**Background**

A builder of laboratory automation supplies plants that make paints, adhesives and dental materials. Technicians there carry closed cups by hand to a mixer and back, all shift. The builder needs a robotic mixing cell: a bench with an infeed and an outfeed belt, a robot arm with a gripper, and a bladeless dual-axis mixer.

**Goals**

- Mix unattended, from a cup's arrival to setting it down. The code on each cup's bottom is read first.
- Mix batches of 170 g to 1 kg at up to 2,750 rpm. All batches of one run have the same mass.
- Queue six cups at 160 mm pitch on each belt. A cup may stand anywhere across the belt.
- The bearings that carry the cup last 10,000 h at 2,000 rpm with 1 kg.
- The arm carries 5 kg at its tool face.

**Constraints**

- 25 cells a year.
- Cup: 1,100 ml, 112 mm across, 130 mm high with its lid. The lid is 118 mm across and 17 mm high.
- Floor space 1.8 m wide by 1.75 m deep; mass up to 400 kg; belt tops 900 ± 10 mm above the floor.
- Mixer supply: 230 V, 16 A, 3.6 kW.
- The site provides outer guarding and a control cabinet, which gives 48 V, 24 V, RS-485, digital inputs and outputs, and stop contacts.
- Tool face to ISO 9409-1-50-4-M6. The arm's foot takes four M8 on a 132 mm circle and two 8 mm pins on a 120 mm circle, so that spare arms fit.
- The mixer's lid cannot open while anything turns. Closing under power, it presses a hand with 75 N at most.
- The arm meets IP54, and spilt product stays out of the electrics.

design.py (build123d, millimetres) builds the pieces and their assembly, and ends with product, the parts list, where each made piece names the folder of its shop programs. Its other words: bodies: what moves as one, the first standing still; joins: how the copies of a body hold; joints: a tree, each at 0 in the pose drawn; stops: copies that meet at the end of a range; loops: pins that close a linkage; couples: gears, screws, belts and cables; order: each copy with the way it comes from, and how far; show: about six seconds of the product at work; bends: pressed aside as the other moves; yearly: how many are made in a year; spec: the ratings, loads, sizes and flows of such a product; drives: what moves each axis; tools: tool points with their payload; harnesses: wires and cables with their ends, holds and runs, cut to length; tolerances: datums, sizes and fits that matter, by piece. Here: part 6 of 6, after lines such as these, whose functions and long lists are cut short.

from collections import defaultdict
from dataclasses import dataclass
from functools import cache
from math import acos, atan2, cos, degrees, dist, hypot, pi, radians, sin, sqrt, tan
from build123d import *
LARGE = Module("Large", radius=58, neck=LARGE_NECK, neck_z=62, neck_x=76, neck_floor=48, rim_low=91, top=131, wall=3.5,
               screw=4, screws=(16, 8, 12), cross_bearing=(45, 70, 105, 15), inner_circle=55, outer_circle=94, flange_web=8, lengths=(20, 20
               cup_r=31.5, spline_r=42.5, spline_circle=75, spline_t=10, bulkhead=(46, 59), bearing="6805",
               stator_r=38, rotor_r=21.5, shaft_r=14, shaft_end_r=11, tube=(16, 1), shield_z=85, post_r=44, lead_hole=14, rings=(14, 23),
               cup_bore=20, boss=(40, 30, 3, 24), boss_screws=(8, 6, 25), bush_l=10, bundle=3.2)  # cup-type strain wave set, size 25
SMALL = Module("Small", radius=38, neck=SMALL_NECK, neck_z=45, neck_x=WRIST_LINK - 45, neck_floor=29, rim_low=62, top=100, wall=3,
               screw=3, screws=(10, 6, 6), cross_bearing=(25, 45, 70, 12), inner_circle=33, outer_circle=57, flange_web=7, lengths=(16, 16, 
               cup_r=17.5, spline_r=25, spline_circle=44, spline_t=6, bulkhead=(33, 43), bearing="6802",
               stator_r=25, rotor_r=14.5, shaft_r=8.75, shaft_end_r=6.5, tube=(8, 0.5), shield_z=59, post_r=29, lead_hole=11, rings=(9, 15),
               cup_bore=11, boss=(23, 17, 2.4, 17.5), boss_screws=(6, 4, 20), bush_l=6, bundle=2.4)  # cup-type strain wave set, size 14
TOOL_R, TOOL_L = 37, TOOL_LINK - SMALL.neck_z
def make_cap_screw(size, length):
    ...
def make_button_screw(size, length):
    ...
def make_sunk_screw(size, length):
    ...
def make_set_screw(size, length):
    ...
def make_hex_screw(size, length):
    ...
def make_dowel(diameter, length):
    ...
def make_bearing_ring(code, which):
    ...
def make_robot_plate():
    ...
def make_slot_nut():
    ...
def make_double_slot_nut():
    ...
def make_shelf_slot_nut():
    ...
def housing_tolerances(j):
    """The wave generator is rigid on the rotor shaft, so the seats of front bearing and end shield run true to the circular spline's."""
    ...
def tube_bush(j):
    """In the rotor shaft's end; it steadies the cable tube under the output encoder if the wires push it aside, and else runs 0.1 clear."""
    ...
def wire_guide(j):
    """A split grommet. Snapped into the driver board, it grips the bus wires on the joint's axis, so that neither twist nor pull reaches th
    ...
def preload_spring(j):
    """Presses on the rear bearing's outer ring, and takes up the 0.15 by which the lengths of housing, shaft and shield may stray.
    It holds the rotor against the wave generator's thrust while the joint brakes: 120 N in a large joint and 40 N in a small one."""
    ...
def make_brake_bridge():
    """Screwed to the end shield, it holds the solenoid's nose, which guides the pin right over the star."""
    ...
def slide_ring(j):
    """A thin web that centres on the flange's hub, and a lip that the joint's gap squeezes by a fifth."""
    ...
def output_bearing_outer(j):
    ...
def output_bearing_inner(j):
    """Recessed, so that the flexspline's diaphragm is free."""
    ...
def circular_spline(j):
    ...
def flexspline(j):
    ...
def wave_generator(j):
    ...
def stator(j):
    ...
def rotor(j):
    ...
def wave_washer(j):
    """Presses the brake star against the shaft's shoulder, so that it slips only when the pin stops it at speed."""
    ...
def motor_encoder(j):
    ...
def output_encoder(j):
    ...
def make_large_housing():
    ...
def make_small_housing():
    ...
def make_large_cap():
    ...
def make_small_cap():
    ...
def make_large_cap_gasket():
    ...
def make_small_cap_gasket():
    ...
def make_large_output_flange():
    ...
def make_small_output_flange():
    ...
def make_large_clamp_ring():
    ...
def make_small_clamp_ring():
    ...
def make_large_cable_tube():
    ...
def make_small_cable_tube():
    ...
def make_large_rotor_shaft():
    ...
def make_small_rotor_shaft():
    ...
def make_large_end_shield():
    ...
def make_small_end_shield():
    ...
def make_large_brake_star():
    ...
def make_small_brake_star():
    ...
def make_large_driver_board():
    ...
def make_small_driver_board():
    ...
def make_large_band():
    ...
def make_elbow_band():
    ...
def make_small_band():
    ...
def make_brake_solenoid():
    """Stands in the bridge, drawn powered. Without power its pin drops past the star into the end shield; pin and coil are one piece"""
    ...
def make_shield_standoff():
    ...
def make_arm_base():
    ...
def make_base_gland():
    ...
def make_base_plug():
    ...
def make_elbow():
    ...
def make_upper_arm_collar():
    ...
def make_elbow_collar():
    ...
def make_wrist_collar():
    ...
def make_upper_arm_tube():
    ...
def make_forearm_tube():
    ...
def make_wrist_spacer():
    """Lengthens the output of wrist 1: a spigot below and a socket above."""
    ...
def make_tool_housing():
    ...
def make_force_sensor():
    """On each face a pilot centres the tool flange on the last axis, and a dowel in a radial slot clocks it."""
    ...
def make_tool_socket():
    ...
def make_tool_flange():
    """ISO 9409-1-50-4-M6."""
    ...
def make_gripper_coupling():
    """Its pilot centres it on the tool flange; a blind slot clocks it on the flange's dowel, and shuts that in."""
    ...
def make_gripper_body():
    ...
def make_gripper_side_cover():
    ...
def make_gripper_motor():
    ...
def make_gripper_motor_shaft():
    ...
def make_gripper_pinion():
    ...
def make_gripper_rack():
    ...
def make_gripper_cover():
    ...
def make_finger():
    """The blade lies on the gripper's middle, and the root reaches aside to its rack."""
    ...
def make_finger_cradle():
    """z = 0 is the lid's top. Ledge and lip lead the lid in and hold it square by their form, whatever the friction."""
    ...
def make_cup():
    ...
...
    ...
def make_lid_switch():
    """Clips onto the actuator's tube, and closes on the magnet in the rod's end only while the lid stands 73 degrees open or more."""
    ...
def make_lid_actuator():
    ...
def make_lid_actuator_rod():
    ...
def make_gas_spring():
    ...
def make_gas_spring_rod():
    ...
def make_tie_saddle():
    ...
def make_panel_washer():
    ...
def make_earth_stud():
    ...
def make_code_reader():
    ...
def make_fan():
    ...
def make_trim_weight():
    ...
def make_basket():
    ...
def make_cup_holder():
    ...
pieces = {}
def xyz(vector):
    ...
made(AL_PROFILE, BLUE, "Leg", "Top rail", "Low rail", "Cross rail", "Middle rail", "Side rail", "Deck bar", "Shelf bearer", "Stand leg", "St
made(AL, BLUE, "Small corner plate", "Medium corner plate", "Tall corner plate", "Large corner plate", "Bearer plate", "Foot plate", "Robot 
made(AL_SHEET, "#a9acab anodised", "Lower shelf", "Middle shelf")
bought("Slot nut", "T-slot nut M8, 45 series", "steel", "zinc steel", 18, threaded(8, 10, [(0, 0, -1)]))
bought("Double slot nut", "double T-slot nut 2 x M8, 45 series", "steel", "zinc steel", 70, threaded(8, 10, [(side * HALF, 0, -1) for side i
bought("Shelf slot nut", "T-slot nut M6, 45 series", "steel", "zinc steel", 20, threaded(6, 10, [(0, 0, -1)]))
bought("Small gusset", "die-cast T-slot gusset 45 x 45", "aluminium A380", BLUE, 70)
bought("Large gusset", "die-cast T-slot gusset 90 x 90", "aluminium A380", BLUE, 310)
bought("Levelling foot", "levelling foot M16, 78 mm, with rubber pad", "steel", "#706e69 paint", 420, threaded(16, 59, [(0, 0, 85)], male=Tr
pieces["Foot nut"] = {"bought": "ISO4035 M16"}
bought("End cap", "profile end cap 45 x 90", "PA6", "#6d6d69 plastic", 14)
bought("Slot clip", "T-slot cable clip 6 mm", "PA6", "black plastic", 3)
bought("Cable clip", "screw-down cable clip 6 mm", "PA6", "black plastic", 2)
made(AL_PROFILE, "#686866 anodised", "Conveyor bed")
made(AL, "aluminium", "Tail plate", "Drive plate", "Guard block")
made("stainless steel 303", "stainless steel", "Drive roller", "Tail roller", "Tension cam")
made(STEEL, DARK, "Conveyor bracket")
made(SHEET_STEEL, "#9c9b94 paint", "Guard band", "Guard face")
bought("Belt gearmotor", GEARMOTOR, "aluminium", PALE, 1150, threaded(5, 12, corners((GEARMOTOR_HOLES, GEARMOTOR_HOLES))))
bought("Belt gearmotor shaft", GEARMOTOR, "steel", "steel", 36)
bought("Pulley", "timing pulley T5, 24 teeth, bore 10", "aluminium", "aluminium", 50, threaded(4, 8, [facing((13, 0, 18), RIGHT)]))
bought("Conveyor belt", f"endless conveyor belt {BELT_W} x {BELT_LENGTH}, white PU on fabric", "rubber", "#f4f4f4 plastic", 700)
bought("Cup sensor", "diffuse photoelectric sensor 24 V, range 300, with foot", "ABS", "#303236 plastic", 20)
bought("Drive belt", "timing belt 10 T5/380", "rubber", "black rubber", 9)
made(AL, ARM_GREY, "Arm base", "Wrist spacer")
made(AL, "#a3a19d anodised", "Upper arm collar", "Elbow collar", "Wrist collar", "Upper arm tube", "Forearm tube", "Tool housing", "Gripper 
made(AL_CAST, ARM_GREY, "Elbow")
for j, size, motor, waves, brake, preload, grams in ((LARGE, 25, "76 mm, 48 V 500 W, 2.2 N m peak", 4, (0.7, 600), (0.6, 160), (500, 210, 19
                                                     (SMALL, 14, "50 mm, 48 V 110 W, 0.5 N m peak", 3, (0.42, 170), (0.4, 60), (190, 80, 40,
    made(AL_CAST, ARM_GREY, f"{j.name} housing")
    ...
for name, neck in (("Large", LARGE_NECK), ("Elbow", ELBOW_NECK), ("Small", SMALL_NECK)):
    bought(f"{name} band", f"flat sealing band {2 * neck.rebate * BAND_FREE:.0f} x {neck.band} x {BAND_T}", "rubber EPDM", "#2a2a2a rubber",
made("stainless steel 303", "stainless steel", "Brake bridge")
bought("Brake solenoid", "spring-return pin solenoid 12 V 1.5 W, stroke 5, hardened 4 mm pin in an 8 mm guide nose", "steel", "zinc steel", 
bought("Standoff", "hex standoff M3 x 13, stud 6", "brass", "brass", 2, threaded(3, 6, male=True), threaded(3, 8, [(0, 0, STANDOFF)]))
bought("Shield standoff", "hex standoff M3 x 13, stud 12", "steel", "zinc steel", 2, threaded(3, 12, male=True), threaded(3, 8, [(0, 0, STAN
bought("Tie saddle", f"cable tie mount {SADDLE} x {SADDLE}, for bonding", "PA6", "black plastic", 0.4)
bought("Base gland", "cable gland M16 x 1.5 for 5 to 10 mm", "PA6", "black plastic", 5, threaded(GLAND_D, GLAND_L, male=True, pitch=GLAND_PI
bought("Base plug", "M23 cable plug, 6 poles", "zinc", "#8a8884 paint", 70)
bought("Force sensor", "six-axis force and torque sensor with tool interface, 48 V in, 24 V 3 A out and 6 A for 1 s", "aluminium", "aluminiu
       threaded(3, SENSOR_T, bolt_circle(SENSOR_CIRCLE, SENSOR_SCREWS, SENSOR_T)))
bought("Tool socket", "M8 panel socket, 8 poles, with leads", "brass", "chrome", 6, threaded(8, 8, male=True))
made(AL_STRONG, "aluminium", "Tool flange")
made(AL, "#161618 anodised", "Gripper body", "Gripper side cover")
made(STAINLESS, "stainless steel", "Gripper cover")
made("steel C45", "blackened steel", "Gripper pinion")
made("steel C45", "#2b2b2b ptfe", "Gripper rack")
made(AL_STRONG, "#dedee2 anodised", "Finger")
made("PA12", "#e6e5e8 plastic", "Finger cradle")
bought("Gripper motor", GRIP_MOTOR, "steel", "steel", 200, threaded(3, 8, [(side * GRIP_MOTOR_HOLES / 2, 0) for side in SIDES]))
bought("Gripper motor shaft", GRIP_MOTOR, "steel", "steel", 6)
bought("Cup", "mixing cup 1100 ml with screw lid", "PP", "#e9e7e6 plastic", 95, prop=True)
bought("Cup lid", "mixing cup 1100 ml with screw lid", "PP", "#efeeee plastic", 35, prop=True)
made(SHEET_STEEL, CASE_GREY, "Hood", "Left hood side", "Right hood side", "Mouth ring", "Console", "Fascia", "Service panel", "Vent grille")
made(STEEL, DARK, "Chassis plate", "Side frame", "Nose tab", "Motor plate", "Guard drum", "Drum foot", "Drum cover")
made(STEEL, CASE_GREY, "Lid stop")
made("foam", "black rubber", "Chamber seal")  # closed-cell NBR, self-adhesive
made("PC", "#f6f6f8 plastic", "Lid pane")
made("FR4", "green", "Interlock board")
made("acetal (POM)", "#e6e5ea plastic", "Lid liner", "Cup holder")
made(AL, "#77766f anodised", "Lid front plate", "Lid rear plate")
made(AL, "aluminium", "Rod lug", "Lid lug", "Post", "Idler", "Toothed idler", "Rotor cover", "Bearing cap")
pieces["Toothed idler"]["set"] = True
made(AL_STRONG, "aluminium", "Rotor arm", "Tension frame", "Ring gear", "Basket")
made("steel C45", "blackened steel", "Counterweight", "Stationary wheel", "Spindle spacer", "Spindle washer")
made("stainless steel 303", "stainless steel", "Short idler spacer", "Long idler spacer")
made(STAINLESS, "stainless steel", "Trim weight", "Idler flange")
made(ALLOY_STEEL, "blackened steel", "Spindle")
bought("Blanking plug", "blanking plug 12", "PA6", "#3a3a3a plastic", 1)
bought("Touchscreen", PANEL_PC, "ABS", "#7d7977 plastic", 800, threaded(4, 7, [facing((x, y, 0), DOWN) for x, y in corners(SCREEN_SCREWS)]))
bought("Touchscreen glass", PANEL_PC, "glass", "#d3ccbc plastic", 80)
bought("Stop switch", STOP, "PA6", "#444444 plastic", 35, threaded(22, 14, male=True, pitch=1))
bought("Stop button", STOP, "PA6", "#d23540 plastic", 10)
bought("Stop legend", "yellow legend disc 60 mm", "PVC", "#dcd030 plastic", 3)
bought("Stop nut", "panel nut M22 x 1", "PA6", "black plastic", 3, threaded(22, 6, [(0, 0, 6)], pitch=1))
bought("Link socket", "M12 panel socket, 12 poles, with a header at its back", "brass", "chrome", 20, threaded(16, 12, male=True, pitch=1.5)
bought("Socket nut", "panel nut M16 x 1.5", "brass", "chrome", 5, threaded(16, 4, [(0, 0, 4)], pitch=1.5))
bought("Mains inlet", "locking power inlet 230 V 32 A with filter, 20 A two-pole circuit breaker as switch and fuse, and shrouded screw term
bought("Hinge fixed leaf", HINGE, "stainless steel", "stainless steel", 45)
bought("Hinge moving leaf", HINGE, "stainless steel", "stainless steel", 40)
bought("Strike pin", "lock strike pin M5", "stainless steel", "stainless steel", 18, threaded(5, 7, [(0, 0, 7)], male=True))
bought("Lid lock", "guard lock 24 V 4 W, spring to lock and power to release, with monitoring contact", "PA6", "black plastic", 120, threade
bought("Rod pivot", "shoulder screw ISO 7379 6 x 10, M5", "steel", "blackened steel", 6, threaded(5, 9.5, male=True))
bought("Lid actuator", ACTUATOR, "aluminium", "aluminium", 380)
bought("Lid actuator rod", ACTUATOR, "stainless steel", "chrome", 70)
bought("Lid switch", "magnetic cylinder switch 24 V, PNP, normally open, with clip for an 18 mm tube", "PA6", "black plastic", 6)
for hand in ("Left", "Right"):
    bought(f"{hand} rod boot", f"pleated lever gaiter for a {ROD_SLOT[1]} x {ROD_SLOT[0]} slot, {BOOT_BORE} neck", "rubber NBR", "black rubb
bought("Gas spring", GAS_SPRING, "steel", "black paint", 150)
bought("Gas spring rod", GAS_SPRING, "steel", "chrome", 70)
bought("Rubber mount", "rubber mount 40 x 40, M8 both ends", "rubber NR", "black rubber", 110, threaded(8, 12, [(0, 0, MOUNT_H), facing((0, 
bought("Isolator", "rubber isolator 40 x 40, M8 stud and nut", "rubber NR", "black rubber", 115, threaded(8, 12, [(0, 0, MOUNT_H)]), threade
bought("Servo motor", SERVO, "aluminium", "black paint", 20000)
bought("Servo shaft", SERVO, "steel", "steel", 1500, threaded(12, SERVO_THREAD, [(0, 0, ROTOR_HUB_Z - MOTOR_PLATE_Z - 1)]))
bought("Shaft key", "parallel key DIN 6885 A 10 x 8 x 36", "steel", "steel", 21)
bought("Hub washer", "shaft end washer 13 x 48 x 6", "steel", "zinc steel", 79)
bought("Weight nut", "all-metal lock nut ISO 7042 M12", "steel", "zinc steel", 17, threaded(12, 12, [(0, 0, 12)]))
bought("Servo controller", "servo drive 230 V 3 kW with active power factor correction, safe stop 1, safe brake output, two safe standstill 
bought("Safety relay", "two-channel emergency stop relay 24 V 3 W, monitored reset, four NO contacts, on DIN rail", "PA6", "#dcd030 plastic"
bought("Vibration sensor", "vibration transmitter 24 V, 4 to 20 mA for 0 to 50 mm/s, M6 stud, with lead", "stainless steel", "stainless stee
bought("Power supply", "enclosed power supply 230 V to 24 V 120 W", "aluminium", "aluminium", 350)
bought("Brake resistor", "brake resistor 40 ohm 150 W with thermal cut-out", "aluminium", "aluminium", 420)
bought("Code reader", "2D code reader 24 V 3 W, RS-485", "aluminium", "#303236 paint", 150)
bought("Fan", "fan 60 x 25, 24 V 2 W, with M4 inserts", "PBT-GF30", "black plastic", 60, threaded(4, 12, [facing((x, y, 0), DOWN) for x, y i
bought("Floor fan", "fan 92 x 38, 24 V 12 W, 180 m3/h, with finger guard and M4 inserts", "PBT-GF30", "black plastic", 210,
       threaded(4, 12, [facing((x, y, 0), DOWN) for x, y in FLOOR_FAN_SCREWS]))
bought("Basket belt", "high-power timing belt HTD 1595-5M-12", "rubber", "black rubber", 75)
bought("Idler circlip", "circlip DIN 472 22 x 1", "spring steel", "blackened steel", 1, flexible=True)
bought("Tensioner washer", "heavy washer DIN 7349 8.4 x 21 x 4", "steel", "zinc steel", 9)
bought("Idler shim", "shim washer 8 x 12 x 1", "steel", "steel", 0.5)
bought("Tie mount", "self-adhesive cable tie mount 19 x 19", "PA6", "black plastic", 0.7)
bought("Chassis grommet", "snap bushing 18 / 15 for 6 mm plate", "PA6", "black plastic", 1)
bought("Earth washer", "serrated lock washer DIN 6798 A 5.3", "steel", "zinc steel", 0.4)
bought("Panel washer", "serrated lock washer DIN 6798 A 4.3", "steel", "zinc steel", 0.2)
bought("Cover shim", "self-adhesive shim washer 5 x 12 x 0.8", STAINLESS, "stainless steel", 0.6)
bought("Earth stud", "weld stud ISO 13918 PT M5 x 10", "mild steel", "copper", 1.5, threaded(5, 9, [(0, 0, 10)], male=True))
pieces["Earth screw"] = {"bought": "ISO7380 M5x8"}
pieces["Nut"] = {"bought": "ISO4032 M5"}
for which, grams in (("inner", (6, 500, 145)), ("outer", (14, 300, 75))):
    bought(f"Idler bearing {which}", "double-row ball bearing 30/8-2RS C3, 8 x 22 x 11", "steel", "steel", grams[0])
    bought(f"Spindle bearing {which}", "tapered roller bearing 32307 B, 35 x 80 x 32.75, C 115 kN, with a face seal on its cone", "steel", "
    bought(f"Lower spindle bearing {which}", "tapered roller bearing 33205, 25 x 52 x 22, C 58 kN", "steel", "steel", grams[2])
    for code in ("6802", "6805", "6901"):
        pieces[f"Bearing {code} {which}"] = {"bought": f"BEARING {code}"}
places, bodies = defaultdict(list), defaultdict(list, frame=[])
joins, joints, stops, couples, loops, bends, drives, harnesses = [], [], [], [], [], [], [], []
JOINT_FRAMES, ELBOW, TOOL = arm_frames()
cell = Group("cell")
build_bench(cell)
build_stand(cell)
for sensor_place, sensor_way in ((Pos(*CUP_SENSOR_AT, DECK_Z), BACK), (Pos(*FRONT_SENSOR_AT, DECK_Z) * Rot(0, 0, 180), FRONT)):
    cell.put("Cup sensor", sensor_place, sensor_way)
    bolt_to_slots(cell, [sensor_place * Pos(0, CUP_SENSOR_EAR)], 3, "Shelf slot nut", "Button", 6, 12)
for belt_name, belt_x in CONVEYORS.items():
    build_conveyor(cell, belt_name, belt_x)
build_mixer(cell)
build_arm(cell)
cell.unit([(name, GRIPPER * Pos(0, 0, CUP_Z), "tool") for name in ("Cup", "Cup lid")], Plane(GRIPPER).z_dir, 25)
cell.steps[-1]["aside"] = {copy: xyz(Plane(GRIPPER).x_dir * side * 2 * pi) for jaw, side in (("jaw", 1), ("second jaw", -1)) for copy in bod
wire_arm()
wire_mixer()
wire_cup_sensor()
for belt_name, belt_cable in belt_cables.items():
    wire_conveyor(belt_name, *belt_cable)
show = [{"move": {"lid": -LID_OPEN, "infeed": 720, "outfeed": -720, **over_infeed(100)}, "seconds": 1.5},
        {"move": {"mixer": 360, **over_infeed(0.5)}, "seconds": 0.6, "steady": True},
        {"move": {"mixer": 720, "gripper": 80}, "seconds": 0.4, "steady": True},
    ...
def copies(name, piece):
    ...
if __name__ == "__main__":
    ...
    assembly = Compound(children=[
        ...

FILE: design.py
        *copies("Trim weight", make_trim_weight()),  # Trim weight
        *copies("Basket", make_basket()),  # Basket
        *copies("Cup holder", make_cup_holder()),  # Cup holder
        *copies("Fan", make_fan()),  # Fan
        *copies("Hood", make_hood()),  # Hood
        *copies("Left hood side", make_left_hood_side()),  # Left hood side
        *copies("Right hood side", make_right_hood_side()),  # Right hood side
        *copies("Mouth ring", make_mouth_ring()),  # Mouth ring
        *copies("Earth stud", make_earth_stud()),  # Earth stud
        *copies("Nut", make_nut()),  # Nut
        *copies("Blanking plug", make_blanking_plug()),  # Blanking plug
        *copies("Mains inlet", make_mains_inlet()),  # Mains inlet
        *copies("Link socket", make_link_socket()),  # Link socket
        *copies("Socket nut", make_socket_nut()),  # Socket nut
        *copies("Lid lock", make_lid_lock()),  # Lid lock
        *copies("Hinge fixed leaf", make_hinge_fixed_leaf()),  # Hinge fixed leaf
        *copies("Hinge moving leaf", make_hinge_moving_leaf()),  # Hinge moving leaf
        *copies("Rod lug", make_rod_lug()),  # Rod lug
        *copies("Lid lug", make_lid_lug()),  # Lid lug
        *copies("Lid stop", make_lid_stop()),  # Lid stop
        *copies("Lid pane", make_lid_pane()),  # Lid pane
        *copies("Lid front plate", make_lid_front_plate()),  # Lid front plate
        *copies("Lid rear plate", make_lid_rear_plate()),  # Lid rear plate
        *copies("Lid liner", make_lid_liner()),  # Lid liner
        *copies("Strike pin", make_strike_pin()),  # Strike pin
        *copies("Gas spring", make_gas_spring()),  # Gas spring
        *copies("Gas spring rod", make_gas_spring_rod()),  # Gas spring rod
        *copies("Rod pivot", make_rod_pivot()),  # Rod pivot
        *copies("Lid actuator", make_lid_actuator()),  # Lid actuator
        *copies("Lid actuator rod", make_lid_actuator_rod()),  # Lid actuator rod
        *copies("Lid switch", make_lid_switch()),  # Lid switch
        *copies("Left rod boot", make_left_rod_boot()),  # Left rod boot
        *copies("Right rod boot", make_right_rod_boot()),  # Right rod boot
        *copies("Vent grille", make_vent_grille()),  # Vent grille
        *copies("Console", make_console()),  # Console
        *copies("Fascia", make_fascia()),  # Fascia
        *copies("Touchscreen", make_touchscreen()),  # Touchscreen
        *copies("Touchscreen glass", make_touchscreen_glass()),  # Touchscreen glass
        *copies("Stop legend", make_stop_legend()),  # Stop legend
        *copies("Stop switch", make_stop_switch()),  # Stop switch
        *copies("Stop button", make_stop_button()),  # Stop button
        *copies("Stop nut", make_stop_nut()),  # Stop nut
        *copies("Service panel", make_service_panel()),  # Service panel
        *copies("Panel washer", make_panel_washer()),  # Panel washer
        *copies("Code reader", make_code_reader()),  # Code reader
        *copies("Robot plate", make_robot_plate()),  # Robot plate
        *copies("Arm base", make_arm_base()),  # Arm base
        *copies("Base gland", make_base_gland()),  # Base gland
        *copies("Base plug", make_base_plug()),  # Base plug
        *copies("Tie saddle", make_tie_saddle()),  # Tie saddle
        *copies("Large housing", make_large_housing()),  # Large housing
        *copies("Large stator", stator(LARGE)),  # Large stator
        *copies("Large rotor shaft", make_large_rotor_shaft()),  # Large rotor shaft
        *copies("Large rotor", rotor(LARGE)),  # Large rotor
        *copies("Large end shield", make_large_end_shield()),  # Large end shield
        *copies("Large preload spring", preload_spring(LARGE)),  # Large preload spring
        *copies("Shield standoff", make_shield_standoff()),  # Shield standoff
        *copies("Large circular spline", circular_spline(LARGE)),  # Large circular spline
        *copies("Large wave generator", wave_generator(LARGE)),  # Large wave generator
        *copies("Large flexspline", flexspline(LARGE)),  # Large flexspline
        *copies("Large clamp ring", make_large_clamp_ring()),  # Large clamp ring
        *copies("Large output bearing outer", output_bearing_outer(LARGE)),  # Large output bearing outer
        *copies("Large output bearing inner", output_bearing_inner(LARGE)),  # Large output bearing inner
        *copies("Large slide ring", slide_ring(LARGE)),  # Large slide ring
        *copies("Large output flange", make_large_output_flange()),  # Large output flange
        *copies("Large cable tube", make_large_cable_tube()),  # Large cable tube
        *copies("Large tube bush", tube_bush(LARGE)),  # Large tube bush
        *copies("Large wire guide", wire_guide(LARGE)),  # Large wire guide
        *copies("Large brake star", make_large_brake_star()),  # Large brake star
        *copies("Large wave washer", wave_washer(LARGE)),  # Large wave washer
        *copies("Large motor encoder", motor_encoder(LARGE)),  # Large motor encoder
        *copies("Large output encoder", output_encoder(LARGE)),  # Large output encoder
        *copies("Large driver board", make_large_driver_board()),  # Large driver board
        *copies("Brake solenoid", make_brake_solenoid()),  # Brake solenoid
        *copies("Brake bridge", make_brake_bridge()),  # Brake bridge
        *copies("Large band", make_large_band()),  # Large band
        *copies("Upper arm collar", make_upper_arm_collar()),  # Upper arm collar
        *copies("Upper arm tube", make_upper_arm_tube()),  # Upper arm tube

        *copies("Elbow", make_elbow()),  # Elbow
        *copies("Elbow collar", make_elbow_collar()),  # Elbow collar
        *copies("Forearm tube", make_forearm_tube()),  # Forearm tube
        *copies("Wrist collar", make_wrist_collar()),  # Wrist collar
        *copies("Elbow band", make_elbow_band()),  # Elbow band
        *copies("Small housing", make_small_housing()),  # Small housing
        *copies("Small stator", stator(SMALL)),  # Small stator
        *copies("Small rotor shaft", make_small_rotor_shaft()),  # Small rotor shaft
        *copies("Small rotor", rotor(SMALL)),  # Small rotor
        *copies("Small end shield", make_small_end_shield()),  # Small end shield
        *copies("Small preload spring", preload_spring(SMALL)),  # Small preload spring
        *copies("Small circular spline", circular_spline(SMALL)),  # Small circular spline
        *copies("Small wave generator", wave_generator(SMALL)),  # Small wave generator
        *copies("Small flexspline", flexspline(SMALL)),  # Small flexspline
        *copies("Small clamp ring", make_small_clamp_ring()),  # Small clamp ring
        *copies("Small output bearing outer", output_bearing_outer(SMALL)),  # Small output bearing outer
        *copies("Small output bearing inner", output_bearing_inner(SMALL)),  # Small output bearing inner
        *copies("Small slide ring", slide_ring(SMALL)),  # Small slide ring
        *copies("Small output flange", make_small_output_flange()),  # Small output flange
        *copies("Small cable tube", make_small_cable_tube()),  # Small cable tube
        *copies("Small tube bush", tube_bush(SMALL)),  # Small tube bush
        *copies("Small wire guide", wire_guide(SMALL)),  # Small wire guide
        *copies("Small brake star", make_small_brake_star()),  # Small brake star
        *copies("Small wave washer", wave_washer(SMALL)),  # Small wave washer
        *copies("Small motor encoder", motor_encoder(SMALL)),  # Small motor encoder
        *copies("Small output encoder", output_encoder(SMALL)),  # Small output encoder
        *copies("Small driver board", make_small_driver_board()),  # Small driver board
        *copies("Small band", make_small_band()),  # Small band
        *copies("Wrist spacer", make_wrist_spacer()),  # Wrist spacer
        *copies("Tool housing", make_tool_housing()),  # Tool housing
        *copies("Tool socket", make_tool_socket()),  # Tool socket
        *copies("Force sensor", make_force_sensor()),  # Force sensor
        *copies("Tool flange", make_tool_flange()),  # Tool flange
        *copies("Gripper coupling", make_gripper_coupling()),  # Gripper coupling
        *copies("Large cap gasket", make_large_cap_gasket()),  # Large cap gasket
        *copies("Large cap", make_large_cap()),  # Large cap
        *copies("Small cap gasket", make_small_cap_gasket()),  # Small cap gasket
        *copies("Small cap", make_small_cap()),  # Small cap
        *copies("Gripper body", make_gripper_body()),  # Gripper body
        *copies("Gripper motor", make_gripper_motor()),  # Gripper motor
        *copies("Gripper motor shaft", make_gripper_motor_shaft()),  # Gripper motor shaft
        *copies("Gripper pinion", make_gripper_pinion()),  # Gripper pinion
        *copies("Gripper rack", make_gripper_rack()),  # Gripper rack
        *copies("Gripper cover", make_gripper_cover()),  # Gripper cover
        *copies("Finger", make_finger()),  # Finger
        *copies("Finger cradle", make_finger_cradle()),  # Finger cradle
        *copies("Gripper side cover", make_gripper_side_cover()),  # Gripper side cover
        *copies("Slot nut", make_slot_nut()),  # Slot nut
        *copies("Shelf slot nut", make_shelf_slot_nut()),  # Shelf slot nut
        *copies("Double slot nut", make_double_slot_nut()),  # Double slot nut
        *copies("Cup", make_cup()),  # Cup
        *copies("Cup lid", make_cup_lid()),  # Cup lid
        *copies("Bearing 6802 inner", make_bearing_ring("6802", "inner")),  # Bearing 6802 inner
        *copies("Bearing 6802 outer", make_bearing_ring("6802", "outer")),  # Bearing 6802 outer
        *copies("Bearing 6805 inner", make_bearing_ring("6805", "inner")),  # Bearing 6805 inner
        *copies("Bearing 6805 outer", make_bearing_ring("6805", "outer")),  # Bearing 6805 outer
        *copies("Bearing 6901 inner", make_bearing_ring("6901", "inner")),  # Bearing 6901 inner
        *copies("Bearing 6901 outer", make_bearing_ring("6901", "outer")),  # Bearing 6901 outer
        *copies("Button screw M3x8", make_button_screw(3, 8)),  # Button screw M3x8
        *copies("Button screw M4x10", make_button_screw(4, 10)),  # Button screw M4x10
        *copies("Button screw M4x16", make_button_screw(4, 16)),  # Button screw M4x16
        *copies("Button screw M4x8", make_button_screw(4, 8)),  # Button screw M4x8
        *copies("Button screw M5x12", make_button_screw(5, 12)),  # Button screw M5x12
        *copies("Button screw M5x16", make_button_screw(5, 16)),  # Button screw M5x16
        *copies("Button screw M5x20", make_button_screw(5, 20)),  # Button screw M5x20
        *copies("Button screw M5x25", make_button_screw(5, 25)),  # Button screw M5x25
        *copies("Button screw M6x12", make_button_screw(6, 12)),  # Button screw M6x12
        *copies("Button screw M6x16", make_button_screw(6, 16)),  # Button screw M6x16
        *copies("Button screw M6x25", make_button_screw(6, 25)),  # Button screw M6x25
        *copies("Button screw M8x16", make_button_screw(8, 16)),  # Button screw M8x16
        *copies("Button screw M8x25", make_button_screw(8, 25)),  # Button screw M8x25
        *copies("Button screw M8x30", make_button_screw(8, 30)),  # Button screw M8x30
        *copies("Button screw M8x35", make_button_screw(8, 35)),  # Button screw M8x35
        *copies("Button screw M8x45", make_button_screw(8, 45)),  # Button screw M8x45
        *copies("Cap screw M12x180", make_cap_screw(12, 180)),  # Cap screw M12x180
        *copies("Cap screw M12x30", make_cap_screw(12, 30)),  # Cap screw M12x30
        *copies("Cap screw M3x10", make_cap_screw(3, 10)),  # Cap screw M3x10
        *copies("Cap screw M3x12", make_cap_screw(3, 12)),  # Cap screw M3x12
        *copies("Cap screw M3x16", make_cap_screw(3, 16)),  # Cap screw M3x16
        *copies("Cap screw M4x12", make_cap_screw(4, 12)),  # Cap screw M4x12
        *copies("Cap screw M4x16", make_cap_screw(4, 16)),  # Cap screw M4x16
        *copies("Cap screw M4x20", make_cap_screw(4, 20)),  # Cap screw M4x20
        *copies("Cap screw M6x16", make_cap_screw(6, 16)),  # Cap screw M6x16
        *copies("Cap screw M6x25", make_cap_screw(6, 25)),  # Cap screw M6x25
        *copies("Cap screw M6x50", make_cap_screw(6, 50)),  # Cap screw M6x50
        *copies("Cap screw M6x70", make_cap_screw(6, 70)),  # Cap screw M6x70
        *copies("Cap screw M8x16", make_cap_screw(8, 16)),  # Cap screw M8x16
        *copies("Cap screw M8x20", make_cap_screw(8, 20)),  # Cap screw M8x20
        *copies("Cap screw M8x25", make_cap_screw(8, 25)),  # Cap screw M8x25
        *copies("Cap screw M8x30", make_cap_screw(8, 30)),  # Cap screw M8x30
        *copies("Dowel 3x8", make_dowel(3, 8)),  # Dowel 3x8
        *copies("Dowel 6x12", make_dowel(6, 12)),  # Dowel 6x12
        *copies("Dowel 8x16", make_dowel(8, 16)),  # Dowel 8x16
        *copies("Hex screw M8x30", make_hex_screw(8, 30)),  # Hex screw M8x30
        *copies("Set screw M4x6", make_set_screw(4, 6)),  # Set screw M4x6
        *copies("Set screw M5x20", make_set_screw(5, 20)),  # Set screw M5x20
        *copies("Sunk screw M3x10", make_sunk_screw(3, 10)),  # Sunk screw M3x10
        *copies("Sunk screw M3x8", make_sunk_screw(3, 8)),  # Sunk screw M3x8
        *copies("Sunk screw M4x12", make_sunk_screw(4, 12)),  # Sunk screw M4x12
        *copies("Sunk screw M4x20", make_sunk_screw(4, 20)),  # Sunk screw M4x20
        *copies("Sunk screw M4x8", make_sunk_screw(4, 8)),  # Sunk screw M4x8
        *copies("Sunk screw M5x10", make_sunk_screw(5, 10)),  # Sunk screw M5x10
        *copies("Sunk screw M5x12", make_sunk_screw(5, 12)),  # Sunk screw M5x12
        *copies("Sunk screw M6x16", make_sunk_screw(6, 16)),  # Sunk screw M6x16
        *copies("Sunk screw M6x20", make_sunk_screw(6, 20)),  # Sunk screw M6x20
        *copies("Sunk screw M6x30", make_sunk_screw(6, 30)),  # Sunk screw M6x30
        *copies("Sunk screw M8x20", make_sunk_screw(8, 20)),  # Sunk screw M8x20
    ])

product = {
    "name": "Robotic speed mixer workcell",
    "yearly": 25,
    "pieces": pieces,
    "bodies": dict(bodies),
    "joins": joins,
    "joints": joints,
    "stops": stops,
    "couples": couples,
    "loops": loops,
    "bends": bends,
    "drives": drives,
    "tools": [{"on": "Tool flange-1", "at": xyz((TOOL * Pos(0, 0, TOOL_L)).position), "payload_kg": 5}],
    "tolerances": {f"{j.name} housing": housing_tolerances(j) for j in (LARGE, SMALL)},
    "harnesses": harnesses,
    "order": cell.steps,
    "show": show,
    "spec": {"grams": 300000,
             "volts": 230, "watts": 3600, "mates": [["Tool flange-1", "PCD 50"], ["Arm base-1", "PCD 132"]]},
}
